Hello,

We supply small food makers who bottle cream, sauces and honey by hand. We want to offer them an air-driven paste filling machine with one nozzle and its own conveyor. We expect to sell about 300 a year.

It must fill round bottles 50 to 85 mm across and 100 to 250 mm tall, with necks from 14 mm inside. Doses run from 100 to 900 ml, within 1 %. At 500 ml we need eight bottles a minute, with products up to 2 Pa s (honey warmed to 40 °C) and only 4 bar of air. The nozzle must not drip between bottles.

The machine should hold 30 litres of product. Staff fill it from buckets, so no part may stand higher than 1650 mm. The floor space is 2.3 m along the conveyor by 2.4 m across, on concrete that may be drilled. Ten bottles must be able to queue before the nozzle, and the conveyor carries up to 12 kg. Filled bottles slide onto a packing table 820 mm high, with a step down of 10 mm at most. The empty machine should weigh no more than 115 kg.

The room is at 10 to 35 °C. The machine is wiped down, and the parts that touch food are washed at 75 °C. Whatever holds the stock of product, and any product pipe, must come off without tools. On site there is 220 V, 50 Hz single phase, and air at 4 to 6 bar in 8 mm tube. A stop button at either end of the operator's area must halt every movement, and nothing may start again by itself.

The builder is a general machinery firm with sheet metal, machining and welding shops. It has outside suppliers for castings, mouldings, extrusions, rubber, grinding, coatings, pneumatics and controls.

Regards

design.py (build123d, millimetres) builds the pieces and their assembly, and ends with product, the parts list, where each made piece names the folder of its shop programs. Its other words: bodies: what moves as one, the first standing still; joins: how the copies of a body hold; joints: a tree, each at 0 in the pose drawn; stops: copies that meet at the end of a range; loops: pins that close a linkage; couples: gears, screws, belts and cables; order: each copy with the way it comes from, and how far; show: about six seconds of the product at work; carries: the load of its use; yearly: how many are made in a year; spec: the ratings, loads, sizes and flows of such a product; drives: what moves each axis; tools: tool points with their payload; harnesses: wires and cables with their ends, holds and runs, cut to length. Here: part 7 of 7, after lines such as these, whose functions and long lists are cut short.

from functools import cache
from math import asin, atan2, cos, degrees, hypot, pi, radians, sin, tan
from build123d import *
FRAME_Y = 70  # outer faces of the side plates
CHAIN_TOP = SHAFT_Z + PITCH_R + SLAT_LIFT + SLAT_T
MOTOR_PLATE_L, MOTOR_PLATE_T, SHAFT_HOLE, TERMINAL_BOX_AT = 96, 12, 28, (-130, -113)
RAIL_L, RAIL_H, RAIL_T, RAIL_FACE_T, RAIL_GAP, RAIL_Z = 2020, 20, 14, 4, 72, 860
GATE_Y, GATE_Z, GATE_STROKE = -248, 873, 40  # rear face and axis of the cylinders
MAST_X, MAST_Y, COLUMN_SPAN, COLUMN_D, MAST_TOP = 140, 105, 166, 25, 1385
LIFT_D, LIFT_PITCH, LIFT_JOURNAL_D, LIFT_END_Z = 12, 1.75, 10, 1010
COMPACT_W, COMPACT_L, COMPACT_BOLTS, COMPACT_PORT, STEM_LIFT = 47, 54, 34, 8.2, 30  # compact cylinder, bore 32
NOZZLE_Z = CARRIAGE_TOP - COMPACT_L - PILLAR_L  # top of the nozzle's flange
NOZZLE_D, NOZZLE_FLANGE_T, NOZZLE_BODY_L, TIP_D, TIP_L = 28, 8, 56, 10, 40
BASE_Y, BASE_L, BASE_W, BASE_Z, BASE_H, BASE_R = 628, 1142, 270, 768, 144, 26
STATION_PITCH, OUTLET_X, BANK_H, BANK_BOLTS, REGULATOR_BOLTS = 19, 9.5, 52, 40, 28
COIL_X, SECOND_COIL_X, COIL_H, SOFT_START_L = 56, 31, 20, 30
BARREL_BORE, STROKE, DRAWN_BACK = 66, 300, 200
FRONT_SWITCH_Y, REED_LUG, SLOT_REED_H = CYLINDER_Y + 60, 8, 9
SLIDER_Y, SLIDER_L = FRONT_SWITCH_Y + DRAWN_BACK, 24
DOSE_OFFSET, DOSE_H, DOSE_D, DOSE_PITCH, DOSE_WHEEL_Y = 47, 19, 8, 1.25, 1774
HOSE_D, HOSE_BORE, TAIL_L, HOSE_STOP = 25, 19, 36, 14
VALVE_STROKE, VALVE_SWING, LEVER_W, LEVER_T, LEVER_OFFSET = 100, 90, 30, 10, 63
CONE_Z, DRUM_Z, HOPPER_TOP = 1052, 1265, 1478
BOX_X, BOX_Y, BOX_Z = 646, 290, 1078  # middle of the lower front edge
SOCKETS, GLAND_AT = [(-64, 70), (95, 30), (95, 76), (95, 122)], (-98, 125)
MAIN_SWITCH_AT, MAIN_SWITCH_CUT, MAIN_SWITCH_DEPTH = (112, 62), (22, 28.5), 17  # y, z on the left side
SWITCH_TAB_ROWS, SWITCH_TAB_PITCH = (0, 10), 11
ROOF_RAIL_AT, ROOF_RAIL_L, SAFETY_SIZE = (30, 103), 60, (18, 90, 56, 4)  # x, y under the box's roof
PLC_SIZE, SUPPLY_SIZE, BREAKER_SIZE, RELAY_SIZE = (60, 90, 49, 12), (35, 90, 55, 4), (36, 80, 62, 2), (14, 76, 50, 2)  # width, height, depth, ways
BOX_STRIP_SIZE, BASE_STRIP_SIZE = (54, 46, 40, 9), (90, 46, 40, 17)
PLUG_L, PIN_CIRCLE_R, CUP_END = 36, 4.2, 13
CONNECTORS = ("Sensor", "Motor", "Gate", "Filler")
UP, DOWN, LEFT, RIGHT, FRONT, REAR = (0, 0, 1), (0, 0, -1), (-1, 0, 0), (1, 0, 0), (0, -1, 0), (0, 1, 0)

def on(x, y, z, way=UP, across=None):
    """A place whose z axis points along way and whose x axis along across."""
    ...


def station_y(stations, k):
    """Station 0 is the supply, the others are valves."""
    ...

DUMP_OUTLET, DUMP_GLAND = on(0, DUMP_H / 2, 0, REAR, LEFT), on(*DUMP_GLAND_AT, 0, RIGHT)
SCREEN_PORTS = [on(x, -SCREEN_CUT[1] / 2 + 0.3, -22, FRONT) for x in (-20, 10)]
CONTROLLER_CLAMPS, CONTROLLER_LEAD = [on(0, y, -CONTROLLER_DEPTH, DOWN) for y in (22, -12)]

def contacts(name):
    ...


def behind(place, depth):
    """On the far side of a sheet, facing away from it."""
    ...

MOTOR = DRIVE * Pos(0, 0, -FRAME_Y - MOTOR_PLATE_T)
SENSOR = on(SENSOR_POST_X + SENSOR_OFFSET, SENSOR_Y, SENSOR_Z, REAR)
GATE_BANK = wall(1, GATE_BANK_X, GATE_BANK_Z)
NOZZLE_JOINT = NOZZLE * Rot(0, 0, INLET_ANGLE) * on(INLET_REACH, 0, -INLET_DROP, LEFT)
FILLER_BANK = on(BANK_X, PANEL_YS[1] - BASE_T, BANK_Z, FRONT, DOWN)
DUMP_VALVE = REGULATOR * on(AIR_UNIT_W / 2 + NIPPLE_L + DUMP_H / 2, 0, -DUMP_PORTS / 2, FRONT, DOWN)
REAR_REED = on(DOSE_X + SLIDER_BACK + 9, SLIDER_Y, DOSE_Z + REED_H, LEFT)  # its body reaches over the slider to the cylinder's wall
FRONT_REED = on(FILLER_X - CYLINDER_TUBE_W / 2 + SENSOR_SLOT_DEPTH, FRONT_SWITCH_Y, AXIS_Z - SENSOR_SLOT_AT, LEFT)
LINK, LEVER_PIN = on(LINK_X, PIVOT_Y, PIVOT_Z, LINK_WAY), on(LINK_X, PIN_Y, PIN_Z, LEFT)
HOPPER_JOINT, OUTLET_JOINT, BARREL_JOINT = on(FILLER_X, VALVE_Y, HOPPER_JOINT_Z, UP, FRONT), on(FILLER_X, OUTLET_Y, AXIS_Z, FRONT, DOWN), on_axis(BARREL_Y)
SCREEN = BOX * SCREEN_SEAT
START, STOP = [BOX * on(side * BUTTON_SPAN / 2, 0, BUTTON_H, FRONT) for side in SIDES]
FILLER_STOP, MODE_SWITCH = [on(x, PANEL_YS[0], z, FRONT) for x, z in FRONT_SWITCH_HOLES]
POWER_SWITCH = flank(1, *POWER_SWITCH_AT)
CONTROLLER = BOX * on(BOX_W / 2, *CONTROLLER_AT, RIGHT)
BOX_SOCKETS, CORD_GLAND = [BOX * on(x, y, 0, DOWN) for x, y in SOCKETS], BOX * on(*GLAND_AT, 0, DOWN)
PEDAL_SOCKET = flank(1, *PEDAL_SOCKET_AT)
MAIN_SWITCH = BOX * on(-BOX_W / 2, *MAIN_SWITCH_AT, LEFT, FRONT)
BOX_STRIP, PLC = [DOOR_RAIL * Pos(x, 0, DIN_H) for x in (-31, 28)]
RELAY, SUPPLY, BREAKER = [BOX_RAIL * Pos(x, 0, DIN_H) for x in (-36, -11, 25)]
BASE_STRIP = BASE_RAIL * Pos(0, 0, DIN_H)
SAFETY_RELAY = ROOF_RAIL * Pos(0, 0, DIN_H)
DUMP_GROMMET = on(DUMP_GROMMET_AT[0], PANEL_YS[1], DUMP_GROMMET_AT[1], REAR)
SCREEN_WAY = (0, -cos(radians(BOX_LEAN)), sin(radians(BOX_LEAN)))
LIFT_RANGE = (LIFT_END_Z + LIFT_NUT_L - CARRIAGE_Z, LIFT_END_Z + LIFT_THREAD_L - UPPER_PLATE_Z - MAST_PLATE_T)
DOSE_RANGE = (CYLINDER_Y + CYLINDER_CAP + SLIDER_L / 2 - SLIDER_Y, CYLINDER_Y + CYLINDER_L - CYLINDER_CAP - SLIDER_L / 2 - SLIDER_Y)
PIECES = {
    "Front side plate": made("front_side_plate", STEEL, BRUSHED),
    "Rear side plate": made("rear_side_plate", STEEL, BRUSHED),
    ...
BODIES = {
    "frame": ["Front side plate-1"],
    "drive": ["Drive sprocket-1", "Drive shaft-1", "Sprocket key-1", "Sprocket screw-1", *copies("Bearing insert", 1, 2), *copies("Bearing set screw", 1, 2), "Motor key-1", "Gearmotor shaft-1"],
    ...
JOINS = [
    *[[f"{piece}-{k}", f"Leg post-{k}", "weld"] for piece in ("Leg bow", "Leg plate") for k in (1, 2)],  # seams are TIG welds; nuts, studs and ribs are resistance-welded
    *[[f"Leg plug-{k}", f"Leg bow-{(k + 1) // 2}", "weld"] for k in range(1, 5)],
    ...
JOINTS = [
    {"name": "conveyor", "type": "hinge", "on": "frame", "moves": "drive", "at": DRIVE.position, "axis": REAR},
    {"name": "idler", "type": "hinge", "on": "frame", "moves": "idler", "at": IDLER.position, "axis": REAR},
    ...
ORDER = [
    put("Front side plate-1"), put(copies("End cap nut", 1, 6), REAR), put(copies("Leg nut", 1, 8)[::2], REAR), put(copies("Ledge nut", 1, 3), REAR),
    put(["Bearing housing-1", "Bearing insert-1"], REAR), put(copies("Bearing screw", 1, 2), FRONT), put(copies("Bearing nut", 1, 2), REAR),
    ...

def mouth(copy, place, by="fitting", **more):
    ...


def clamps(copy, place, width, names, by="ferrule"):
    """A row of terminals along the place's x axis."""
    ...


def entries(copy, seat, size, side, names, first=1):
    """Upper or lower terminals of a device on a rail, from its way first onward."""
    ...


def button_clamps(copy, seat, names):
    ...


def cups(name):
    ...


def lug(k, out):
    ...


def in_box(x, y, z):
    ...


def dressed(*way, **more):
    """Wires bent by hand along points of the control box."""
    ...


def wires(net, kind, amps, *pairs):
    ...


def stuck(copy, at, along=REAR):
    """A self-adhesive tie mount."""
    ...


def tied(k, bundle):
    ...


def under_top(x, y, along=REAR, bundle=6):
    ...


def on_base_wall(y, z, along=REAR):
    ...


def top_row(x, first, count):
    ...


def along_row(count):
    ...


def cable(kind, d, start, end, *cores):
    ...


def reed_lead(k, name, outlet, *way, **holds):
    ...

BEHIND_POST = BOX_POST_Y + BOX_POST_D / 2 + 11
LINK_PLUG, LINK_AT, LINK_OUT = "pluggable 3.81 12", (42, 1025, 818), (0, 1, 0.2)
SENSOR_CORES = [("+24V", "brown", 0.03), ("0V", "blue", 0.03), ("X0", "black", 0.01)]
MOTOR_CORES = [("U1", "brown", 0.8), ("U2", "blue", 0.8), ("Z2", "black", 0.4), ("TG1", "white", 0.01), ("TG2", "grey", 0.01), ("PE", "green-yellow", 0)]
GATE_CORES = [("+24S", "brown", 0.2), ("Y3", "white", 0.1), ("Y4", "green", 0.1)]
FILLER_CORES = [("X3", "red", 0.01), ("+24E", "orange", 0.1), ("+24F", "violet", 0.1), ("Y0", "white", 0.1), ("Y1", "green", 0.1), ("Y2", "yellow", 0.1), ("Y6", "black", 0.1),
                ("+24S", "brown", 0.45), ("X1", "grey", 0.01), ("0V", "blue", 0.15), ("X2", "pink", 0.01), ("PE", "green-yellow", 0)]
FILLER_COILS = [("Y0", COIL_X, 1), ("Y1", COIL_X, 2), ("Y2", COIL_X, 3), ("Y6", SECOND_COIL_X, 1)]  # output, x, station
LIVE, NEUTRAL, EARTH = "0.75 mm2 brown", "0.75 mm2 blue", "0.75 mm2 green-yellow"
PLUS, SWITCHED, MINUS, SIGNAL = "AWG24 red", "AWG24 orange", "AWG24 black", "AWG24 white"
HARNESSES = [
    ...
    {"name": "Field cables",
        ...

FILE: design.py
     "ends": {**{f"plug {k}": mouth(f"{name} socket-1", place * Pos(0, 0, PLUG_L), f"push-pull {len(contacts(name))}", drawn=f"{name} plug-1", keyed="shell size and contact pattern", amps=3, mm2=0.75)
                 for k, (place, name) in enumerate(zip(BOX_SOCKETS, CONNECTORS), 1)},
              "jacket": {"by": "strip", "at": in_box(*GLAND_AT, 16), "along": UP},
              "switch": clamps("Main switch-1", behind(MAIN_SWITCH * Pos(0, SWITCH_TAB_ROWS[0]), MAIN_SWITCH_DEPTH + 4), 2 * SWITCH_TAB_PITCH, "L N", "spade 6.3"),
              "earth": lug(1, LEFT),
              "mains": {"by": "open", "at": (BOX_X, 520, 640), "out": FRONT},
              "sensor": mouth("Bottle sensor-1", behind(SENSOR, 0), "lead"),
              "motor": mouth("Gearmotor-1", MOTOR * on(TERMINAL_BOX_AT[0], 0, TERMINAL_BOX_AT[1], DOWN), "lead"),
              "gates": mouth("Gate valve bank-1", GATE_BANK * Pos(COIL_X, station_y(2, 1.5), BANK_H + COIL_H), "lead"),
              "link": {"by": LINK_PLUG, "at": LINK_AT, "out": [-c for c in LINK_OUT], "row": RIGHT, "mates": "Filler link.link"}},
     "holds": {"gland": {"by": "Cord gland-1", "at": in_box(*GLAND_AT, -2), "along": DOWN},
               **{name: {"tie": "Box post-1", "at": (BOX_X, BEHIND_POST, z), "along": DOWN} for name, z in (("gather", 868), ("spread", 828))},
               "mast": tied(6, 4), "plate": stuck("Rear side plate-1", (330, FRAME_Y + 3.5, 735), RIGHT)},
     "runs": [["plug 1", 200, (602, 378, 990), (628, 400, 925), "gather"], ["jacket", 18, "gland", 242, (552, 415, 1015), (600, 412, 945), "gather"],
              dressed("jacket", 66, (-92, 120, 36), (-72, 112, 48), "switch"), dressed("jacket", 90, (-96, 134, 40), (-86, 144, 30), (-82, 132, 8), "earth"),
              ["plug 2", 228, (705, 352, 990), (662, 400, 925), "gather"], ["plug 3", 208, (712, 380, 980), (664, 408, 905), "gather"], ["plug 4", 204, (715, 416, 975), (668, 416, 900), "gather"],
              ["gather", 40, "spread"],
              ["spread", 250, (650, 420, 720), "mains"], ["spread", 350, (690, 385, 745), (785, 285, 745), "motor"], ["spread", 410, (600, 385, 740), (490, 250, 720), "gates"],
              ["spread", 850, (600, 400, 745), (350, 300, 735), (60, 190, 770), (20, 110, 772), "mast", 880, (50, 65, 600), (113, -70, 547), (119, -170, 605), (128, -215, 692), (139, -236, 805),
               (140, -244, 895), (140, -250, 942), (140, -232, 985), "sensor"],
              ["spread", 560, (600, 385, 765), (430, 200, 800), (385, 95, 785), "plate", 1050, (255, 135, 733), (110, 720, 755), "link"]],
     "wires": wires("L", LIVE, 1, "jacket.1 switch.L") + wires("N", NEUTRAL, 1, "jacket.2 switch.N") + wires("PE", EARTH, 0, "jacket.3 earth.1"),
     "cables": [cable("3x0.14 cable", 4, "plug 1", "sensor", *SENSOR_CORES), cable("6x0.5 screened cable", 7.2, "plug 2", "motor", *MOTOR_CORES),
                cable("3x0.34 cable", 5, "plug 3", "gates", *GATE_CORES), cable("12x0.25 cable", 7.2, "plug 4", "link", *FILLER_CORES),
                cable("3x0.75 cable", 6.8, "mains", "jacket", ("L", "brown", 1), ("N", "blue", 1), ("PE", "green-yellow", 0))]},
    {"name": "Breaker feed",
     "ends": {"switch": clamps("Main switch-1", behind(MAIN_SWITCH * Pos(0, SWITCH_TAB_ROWS[1]), MAIN_SWITCH_DEPTH + 4), 2 * SWITCH_TAB_PITCH, "L N", "spade 6.3"),
              "breaker": entries("Breaker-1", BREAKER, BREAKER_SIZE, 1, "L N")},
     "holds": {"wall": stuck("Left box side-1", in_box(-116, 172, 190), UP)},
     "runs": [dressed("switch", 174, (-74, 126, 74), (-95, 142, 76), (-114, 166, 100), "wall", 72, (-110, 166, 224), (-95, 149, 226), "breaker", cover="sleeve")],
     "wires": wires("L1", LIVE, 1, "switch.L breaker.L") + wires("N1", NEUTRAL, 1, "switch.N breaker.N")},
    {"name": "Box mains",
     "ends": {"breaker": entries("Breaker-1", BREAKER, BREAKER_SIZE, -1, "L N"), "supply": entries("Power supply-1", SUPPLY, SUPPLY_SIZE, -1, "L N", 2),
              "relay": entries("Motor relay-1", RELAY, RELAY_SIZE, -1, "11 14"), "controller": clamps("Speed controller-1", CONTROLLER * CONTROLLER_CLAMPS, 24, "L N PE"), "earth": lug(2, LEFT)},
     "holds": {"fork": {"at": in_box(-55, 112, 96), "along": RIGHT}, "branch": {"at": in_box(-8, 112, 96), "along": RIGHT}},
     "runs": [dressed("breaker", 68, (-90, 140, 100), "fork"), dressed("supply", 51, (-88, 111, 97), "fork"), dressed("relay", 63, (-90, 90, 102), "fork"),
              dressed("fork", 47, "branch", cover="sleeve"), dressed("branch", 33, "controller"), dressed("earth", 113, (-32, 112, 14), (-32, 112, 80), "branch")],
     "wires": wires("L2", LIVE, 1, "breaker.L supply.L", "breaker.L relay.11") + wires("L3", LIVE, 0.8, "relay.14 controller.L")
     + wires("N2", NEUTRAL, 1, "breaker.N supply.N", "breaker.N controller.N") + wires("PE", EARTH, 0, "earth.1 controller.PE")},
    {"name": "Motor lead",
     "ends": {"controller": mouth("Speed controller-1", CONTROLLER * CONTROLLER_LEAD, "lead"), "socket": cups("Motor")},
     "runs": [dressed("controller", 191, (6, 105, 62), (8, 78, 62), (60, 68, 62), (93, 40, 58), (95, 30, 35), "socket", cover="sleeve")],
     "wires": [[net, f"controller.{pin}", f"socket.{pin}", f"0.5 mm2 {colour}", amps] for pin, (net, colour, amps) in enumerate(MOTOR_CORES, 1)]},
    {"name": "Box control",
     "ends": {"inputs": entries("PLC-1", PLC, PLC_SIZE, 1, "24V 0V SS X0 X1 X2 X3 X4 X5"), "outputs": entries("PLC-1", PLC, PLC_SIZE, -1, "COM Y0 Y1 Y2 Y3 Y4 Y5 Y6"),
              "port": entries("PLC-1", PLC, PLC_SIZE, -1, "A B", 11),
              "upper": entries("Terminal strip-1", BOX_STRIP, BOX_STRIP_SIZE, 1, "1 2 3 4 5 6 7 8 9"), "lower": entries("Terminal strip-1", BOX_STRIP, BOX_STRIP_SIZE, -1, "1 2 3 4 5 6 7 8 9"),
              "supply": entries("Power supply-1", SUPPLY, SUPPLY_SIZE, 1, "24V2 24V 0V 0V2"), "coil": entries("Motor relay-1", RELAY, RELAY_SIZE, 1, "A1 A2"),
              "start": button_clamps("Start button-1", START, "13 14 23 24"), "stop": button_clamps("Stop button-1", STOP, "11 12 21 22"),
              "safety": entries("Safety relay-1", SAFETY_RELAY, SAFETY_SIZE, -1, "A1 A2 S33 S34"), "contacts": entries("Safety relay-1", SAFETY_RELAY, SAFETY_SIZE, 1, "13 14 23 24"),
              "panel": mouth("Touch panel-1", SCREEN * SCREEN_PORTS[0], "pluggable 5.08 2", row=RIGHT), "data": mouth("Touch panel-1", SCREEN * SCREEN_PORTS[1], "D-sub 9", row=RIGHT, exit=[-c for c in SCREEN_WAY]),
              "sensor": cups("Sensor"), "gates": cups("Gate"), "filler": cups("Filler"), "earth": lug(3, LEFT), "bond": lug(5, UP)},
     "holds": {"sill": tied(1, 12), "door": tied(2, 12),
               "high": stuck("Box door-1", in_box(-40, 177, 180), UP), "low": stuck("Box door-1", in_box(-22, 175, 90), (1, 0, -0.7)),
               "rear": {"at": in_box(52, 125, 15), "along": FRONT}, "middle": {"at": in_box(45, 92, 15), "along": (-1, -1.5, 0)}, "front": stuck("Box shell-1", in_box(-8, 82, 6), LEFT),
               "foot": stuck("Left box side-1", in_box(-116, 52, 60), UP), "wall": stuck("Left box side-1", in_box(-116, 66, 190), UP) | {"after": "Cord gland-1"},
               **{name: stuck("Box shell-1", in_box(x, 62, 231), RIGHT) | {"after": "Cord gland-1"} for name, x in (("roof", -60), ("far roof", 70))}},
     "runs": [{"via": ["sill", 168, in_box(-65, 158, 10), in_box(-92, 163, 40), "door"], "cover": "spiral"},
              dressed("door", 114, (-70, 172, 112), (-44, 174, 128), "high", cover="ties"), dressed("high", 80, (-25, 168, 206), (-5, 158, 202), "upper"),
              dressed("high", 119, (-25, 174, 211), (35, 165, 213), "inputs"), {"via": ["door", 95, in_box(-68, 168, 112), "low"], "cover": "ties"},
              dressed("low", 56, (-2, 162, 92), "lower"), dressed("low", 84, (25, 168, 74), "outputs"), ["low", 150, in_box(30, 174, 60), in_box(68, 162, 62), "port"],
              dressed("low", 47, (-8, 175, 74), "bond"),
              dressed("sill", 61, (44, 150, 15), "rear", 35, "middle", 56, "front", cover="ties"), dressed("rear", 73, (66, 104, 22), (90, 112, 30), "filler"),
              dressed("rear", 57, (62, 155, 6), "earth"), dressed("middle", 73, (55, 74, 18), (88, 76, 30), "gates"), dressed("middle", 55, (44, 68, 32), "stop"),
              ["rear", 120, "data"], dressed("front", 99, (-24, 62, 22), (-20, 24, 44), "panel"), dressed("front", 74, (-44, 68, 30), "start"),
              dressed("front", 77, (-45, 84, 20), (-62, 74, 30), "sensor"), dressed("front", 160, (-80, 90, 5), (-112, 58, 20), "foot", 131, "wall", cover="sleeve"),
              dressed("wall", 56, (-104, 76, 222), "coil"), dressed("wall", 83, (-112, 80, 226), (-98, 106, 228), "supply"),
              dressed("wall", 86, (-110, 62, 226), "roof", 130, "far roof", 100, (108, 70, 226), (108, 100, 210), "contacts"), dressed("roof", 83, (-40, 68, 228), (-48, 98, 210), "safety")],
     "wires": wires("+24V", PLUS, 1.2, "supply.24V lower.1") + wires("0V", MINUS, 1.2, "supply.0V lower.4")
     + wires("+24V", PLUS, 0.3, "upper.1 inputs.24V", "upper.2 inputs.SS", "lower.2 panel.1", "upper.3 sensor.1") + wires("+24V", PLUS, 0.1, "lower.3 stop.11")
     + wires("0V", MINUS, 0.3, "upper.4 inputs.0V", "upper.5 panel.2", "lower.6 sensor.2", "upper.6 filler.10", "lower.7 start.13", "upper.7 stop.21", "supply.0V2 contacts.23") + wires("0V", MINUS, 0.6, "lower.5 outputs.COM")
     + wires("+24E", SWITCHED, 0.1, "stop.12 filler.2") + wires("+24F", SWITCHED, 0.1, "filler.3 safety.A1") + wires("A2", MINUS, 0.1, "stop.22 safety.A2")
     + wires("S33", SIGNAL, 0.02, "safety.S33 start.23") + wires("S34", SIGNAL, 0.02, "start.24 safety.S34") + wires("+24V", PLUS, 0.7, "supply.24V2 contacts.13")
     + wires("+24S", SWITCHED, 0.7, "contacts.14 lower.8") + wires("+24S", SWITCHED, 0.4, "upper.8 coil.A1", "lower.9 gates.1", "upper.9 filler.8")
     + wires("X4", SIGNAL, 0.01, "start.14 inputs.X4") + wires("X5", SIGNAL, 0.01, "contacts.24 inputs.X5") + wires("Y5", SIGNAL, 0.03, "coil.A2 outputs.Y5") + wires("PE", EARTH, 0, "earth.1 filler.12", "earth.1 bond.1")
     + [[net, f"{end}.{pin}", f"{'inputs' if net[0] == 'X' else 'outputs'}.{net}", SIGNAL, amps]
        for end, cores in (("sensor", SENSOR_CORES), ("gates", GATE_CORES), ("filler", FILLER_CORES)) for pin, (net, _, amps) in enumerate(cores, 1) if net[0] in "XY"],
     "cables": [{"kind": "2x0.14 screened cable", "d": 4, "from": "data", "to": "port", "cores": [["A", "2", "A", "white", 0.01], ["B", "1", "B", "brown", 0.01]]}]},
    {"name": "Filler link",
     "ends": {"link": {"by": LINK_PLUG, "at": LINK_AT, "out": LINK_OUT, "row": RIGHT, "mates": "Field cables.link"}, "jacket": {"by": "strip", "at": (-235, 1545, 782), "along": REAR},
              "lower": entries("Filler terminal strip-1", BASE_STRIP, BASE_STRIP_SIZE, -1, "2 3 4 5 6 7 8 9 10 11 12", 2), "earth": lug(4, DOWN)},
     "holds": {"right": tied(4, 7.2), "left": tied(5, 7.2), **{f"wall {k}": on_base_wall(1245 + 100 * k, 841) for k in range(3)}},
     "runs": [["link", 220, (10, 1125, 822), (-35, 1160, 845), "right", 120, "left", 148, (-232, 1166, 857), (-252, 1176, 838), (-264, 1205, 835), "wall 0", 100, "wall 1", 100, "wall 2", 134, "jacket"],
              ["jacket", 60, "lower"], ["jacket", 95, (-255, 1562, 780), (-268, 1535, 795), "earth"]],
     "wires": [[net, f"jacket.{pin}", "earth.1" if net == "PE" else f"lower.{pin + 1}", f"0.25 mm2 {colour}", amps] for pin, (net, colour, amps) in enumerate(FILLER_CORES, 1)],
     "cables": [cable("12x0.25 cable", 7.2, "link", "jacket", *FILLER_CORES)]},
    {"name": "Filler wiring",
     "ends": {"upper": entries("Filler terminal strip-1", BASE_STRIP, BASE_STRIP_SIZE, 1, "1 2 3 4 5 6 7 8 9"),
              "feed": entries("Filler terminal strip-1", BASE_STRIP, BASE_STRIP_SIZE, 1, "14 15 16", 14),
              "lower": entries("Filler terminal strip-1", BASE_STRIP, BASE_STRIP_SIZE, -1, "13 14 15 16 17", 13), "dump": mouth("Dump valve-1", DUMP_VALVE * DUMP_GLAND, "screw", row=RIGHT, pitch=2, fitted_in_place=True),
              **{f"coil{k}": mouth("Filler valve bank-1", FILLER_BANK * Pos(x, station_y(3, station), BANK_H + COIL_H), "lead") for k, (_, x, station) in enumerate(FILLER_COILS)},
              "stop": button_clamps("Filler stop-1", FILLER_STOP, "11 12"), "mode": button_clamps("Mode switch-1", MODE_SWITCH, "13 14"), "power": button_clamps("Power switch-1", POWER_SWITCH, "13 14 lamp"),
              "pedal": clamps("Pedal socket-1", behind(PEDAL_SOCKET, CUP_END), 4 * PIN_CIRCLE_R, "1 2", "solder")},
     "holds": {**top_row(-245, 750, 5), "cross": under_top(-150, 700, LEFT), **{f"wall {k}": on_base_wall(y, 875) for k, y in enumerate((1420, 1530, 1665))},
               "corner": on_base_wall(1695, 835, DOWN), "bar": stuck("Top bar-2", (-200, 1710, BASE_Z + 4), RIGHT),
               "grommet": {"by": "Lead grommet-3", "at": DUMP_GROMMET.position, "along": REAR},
               "coils": {"at": (-125, 1668, 796), "along": RIGHT}, "right": {"at": (-70, 1655, 796), "along": RIGHT}},
     "runs": [["stop", 95, "top 0"], ["mode", 135, (-55, 695, 880), "cross", 125, "top 0"],
              {"via": [*along_row(5), 123, "wall 0", 111, "wall 1", 136, "wall 2", 60, "corner", 110, "bar", 98, "coils", 60, "right"], "cover": "sleeve"},
              ["wall 1", 95, (-252, 1570, 888), "upper"], ["wall 2", 70, (-252, 1636, 884), "feed"], ["corner", 132, (-256, 1668, 780), "lower"],
              {"via": ["bar", 140, (-125, 1718, 777), "grommet", 100, (-101, 1790, 772), (-108, 1796, 752), (-124, 1791, 750), "dump"], "cover": "sleeve"},
              ["coils", 38, "coil0"], ["coils", 55, "coil1"], ["coils", 75, "coil2"], ["coils", 55, "coil3"], ["right", 60, "pedal"], ["right", 100, (-55, 1640, 815), (-70, 1630, 845), "power"]],
     "wires": wires("+24E", SWITCHED, 0.1, "upper.3 stop.11") + wires("+24D", SWITCHED, 0.1, "stop.12 power.13") + wires("+24F", SWITCHED, 0.1, "power.14 upper.4")
     + wires("+24S", SWITCHED, 0.1, "upper.9 coil0.1", "feed.15 coil1.1", "feed.16 coil2.1", "lower.15 coil3.1", "lower.16 dump.1")
     + [[net, f"upper.{k + 5}", f"coil{k}.2", SIGNAL, 0.1] for k, (net, _, _) in enumerate(FILLER_COILS)]
     + wires("X3", SIGNAL, 0.01, "upper.1 mode.14", "upper.2 pedal.1") + wires("0V", MINUS, 0.02, "feed.14 mode.13", "lower.13 pedal.2", "lower.14 power.lamp")
     + wires("0V", MINUS, 0.1, "lower.17 dump.2")},
    reed_lead(1, "Front", FRONT_REED * Pos(REED_LUG, 0, SLOT_REED_H), 60, (-206, 1305, 941), "grommet", 122, (-220, 1328, 888), "near", 136, "far", 110, (-246, 1590, 898), near=under_top(-235, 1400), far=under_top(-235, 1535)),
    reed_lead(2, "Rear", REAR_REED * on(-SLIDER_L / 2, -1, 4.5, LEFT), 240, (-75, 1400, 985), (-50, 1360, 960), "grommet", 145, (-65, 1412, 888), (-115, 1442, 888), "near", 120, (-182, 1485, 892), "far", 120, (-242, 1605, 895),
              near=under_top(-150, 1462, (-2, 1, 0)), far=under_top(-218, 1540, (-1, 3, 0))),
]

SET_UP_TURNS = 6
product = {
    "name": "Pneumatic paste filler with conveyor",
    "yearly": 300,
    "pieces": PIECES,
    "bodies": BODIES,
    "joins": JOINS,
    "joints": JOINTS,
    "loops": [{"between": ["valve rod", "core"], "at": LEVER_PIN.position, "axis": RIGHT}],
    "couples": [
        {"follows": "idler", "drive": "conveyor", "between": ["Idler wheel-1", "Drive sprocket-1"], "belt": "Slat chain-1"},
        *[{"follows": f"roller {k}", "drive": "conveyor", "between": [f"Return roller-{k}", "Drive sprocket-1"], "belt": "Slat chain-1", "crossed": True} for k in range(1, 6)],
        {"follows": "nozzle height", "drive": "lift wheel", "ratio": LIFT_PITCH / 360, "between": ["Lift nut-1", "Lift screw-1"]},
        {"follows": "dose", "drive": "dose wheel", "ratio": DOSE_PITCH / 360, "between": ["Dose slider-1", "Dose screw-1"]},
    ],
    "stops": [
        {"joint": "nozzle height", "at": LIFT_RANGE[0], "between": ["Lift nut-1", "Stop washer-1"]},
        {"joint": "nozzle height", "at": LIFT_RANGE[1], "between": ["Upper carriage plate-1", "Lift collar-1"]},
        *[{"joint": "dose", "at": end, "between": ["Dose slider-1", "Main cylinder-1"]} for end in DOSE_RANGE],
    ],
    "drives": [
        {"joint": "conveyor", "by": ["Gearmotor-1", "Gearmotor shaft-1"], "rated": 16, "peak": 20, "speed": 162, "brake": False},
        {"joint": "piston", "by": ["Main cylinder-1", "Main cylinder rod-1"], "rated": 1240, "peak": 1870, "speed": 200},  # cylinders: rated at 4 bar, peak at 6
        {"joint": "valve stroke", "by": ["Valve cylinder-1", "Valve cylinder rod-1"], "rated": 276, "peak": 415, "speed": 330},
        {"joint": "nozzle stem", "by": ["Nozzle cylinder-1", "Nozzle cylinder rod-1"], "rated": 275, "peak": 415, "speed": 100},
        {"joint": "entry gate", "by": ["Gate cylinder-1", "Gate rods-1"], "rated": 250, "peak": 375, "speed": 200},
        {"joint": "exit gate", "by": ["Gate cylinder-2", "Gate rods-2"], "rated": 250, "peak": 375, "speed": 200},
    ],
    "tools": [{"on": "Slat chain-1", "at": (MAST_X, 0, CHAIN_TOP), "payload_kg": 15}, {"on": "Nozzle tip-1", "at": (MAST_X, 0, NOZZLE_Z - NOZZLE_BODY_L - TIP_L), "payload_kg": 0.3}],
    "carries": [{"on": ["Wear strip-1", "Wear strip-2"], "newtons": 150}, {"on": ["Hopper cone-1"], "newtons": 420}],  # bottles; 30 litres of honey
    "order": ORDER,
    "harnesses": HARNESSES,
    "show": [
        {"move": {"lift wheel": -360 * SET_UP_TURNS, "dose wheel": 360 * SET_UP_TURNS}, "seconds": 1},
        {"move": {"conveyor": 126, "entry gate": -GATE_STROKE, "exit gate": GATE_STROKE}, "seconds": 0.8, "steady": True},
        {"move": {"conveyor": 204, "entry gate": 0}, "seconds": 0.5, "steady": True},
        {"move": {"valve stroke": -VALVE_STROKE, "nozzle stem": STEM_LIFT}, "seconds": 0.5},
        {"move": {"piston": DRAWN_BACK}, "seconds": 1.5},
        {"move": {"valve stroke": 0, "nozzle stem": 0}, "seconds": 0.5},
        {"move": {"exit gate": 0}, "seconds": 0.4},
        {"move": {"piston": -SET_UP_TURNS * DOSE_PITCH, "conveyor": 486}, "seconds": 1.8, "steady": True},
    ],
    "spec": {
        "grams": 89000,
        "volts": 220, "watts": 130,
        "size": [RAIL_L + 8, None, HOPPER_TOP],
        "mates": [["Large fitting-1", "push-in 8"], ["Gate beam-1", "slot B10"], ["Box shell-1", "22 hole"], ["Cylinder plate-2", "ISO mounting 63"], ["Drive sprocket-1", "keyed hub 25"]],
        "work": [{"drive": "piston", "by": "fluid", "out": "piston", "travel": STROKE, "newtons": 1000, "rated": 1870},
                 {"drive": "valve stroke", "by": "fluid", "out": "valve", "travel": VALVE_SWING, "newtons": 9000, "rated": 276}],
        "loads": [{"in": "Barrel-1", "bar": 5.5}, {"joint": "conveyor", "newton_metres": 16}],
        "flows": [{"of": "paste", "bar": 5.5, "in": behind(NOZZLE_JOINT, TAIL_L - 2).position, "out": (MAST_X, 0, NOZZLE_Z - NOZZLE_BODY_L - TIP_L + 2),
                   "open": {"nozzle stem": STEM_LIFT}, "shut": {"nozzle stem": 0}},
                  {"of": "paste", "in": HOPPER_JOINT.position, "out": BARREL_JOINT.position, "open": {"valve stroke": 0}, "shut": {"valve stroke": -VALVE_STROKE}},
                  {"of": "paste", "bar": 5.5, "in": BARREL_JOINT.position, "out": OUTLET_JOINT.position, "open": {"valve stroke": -VALVE_STROKE}, "shut": {"valve stroke": 0}}],
    },
}
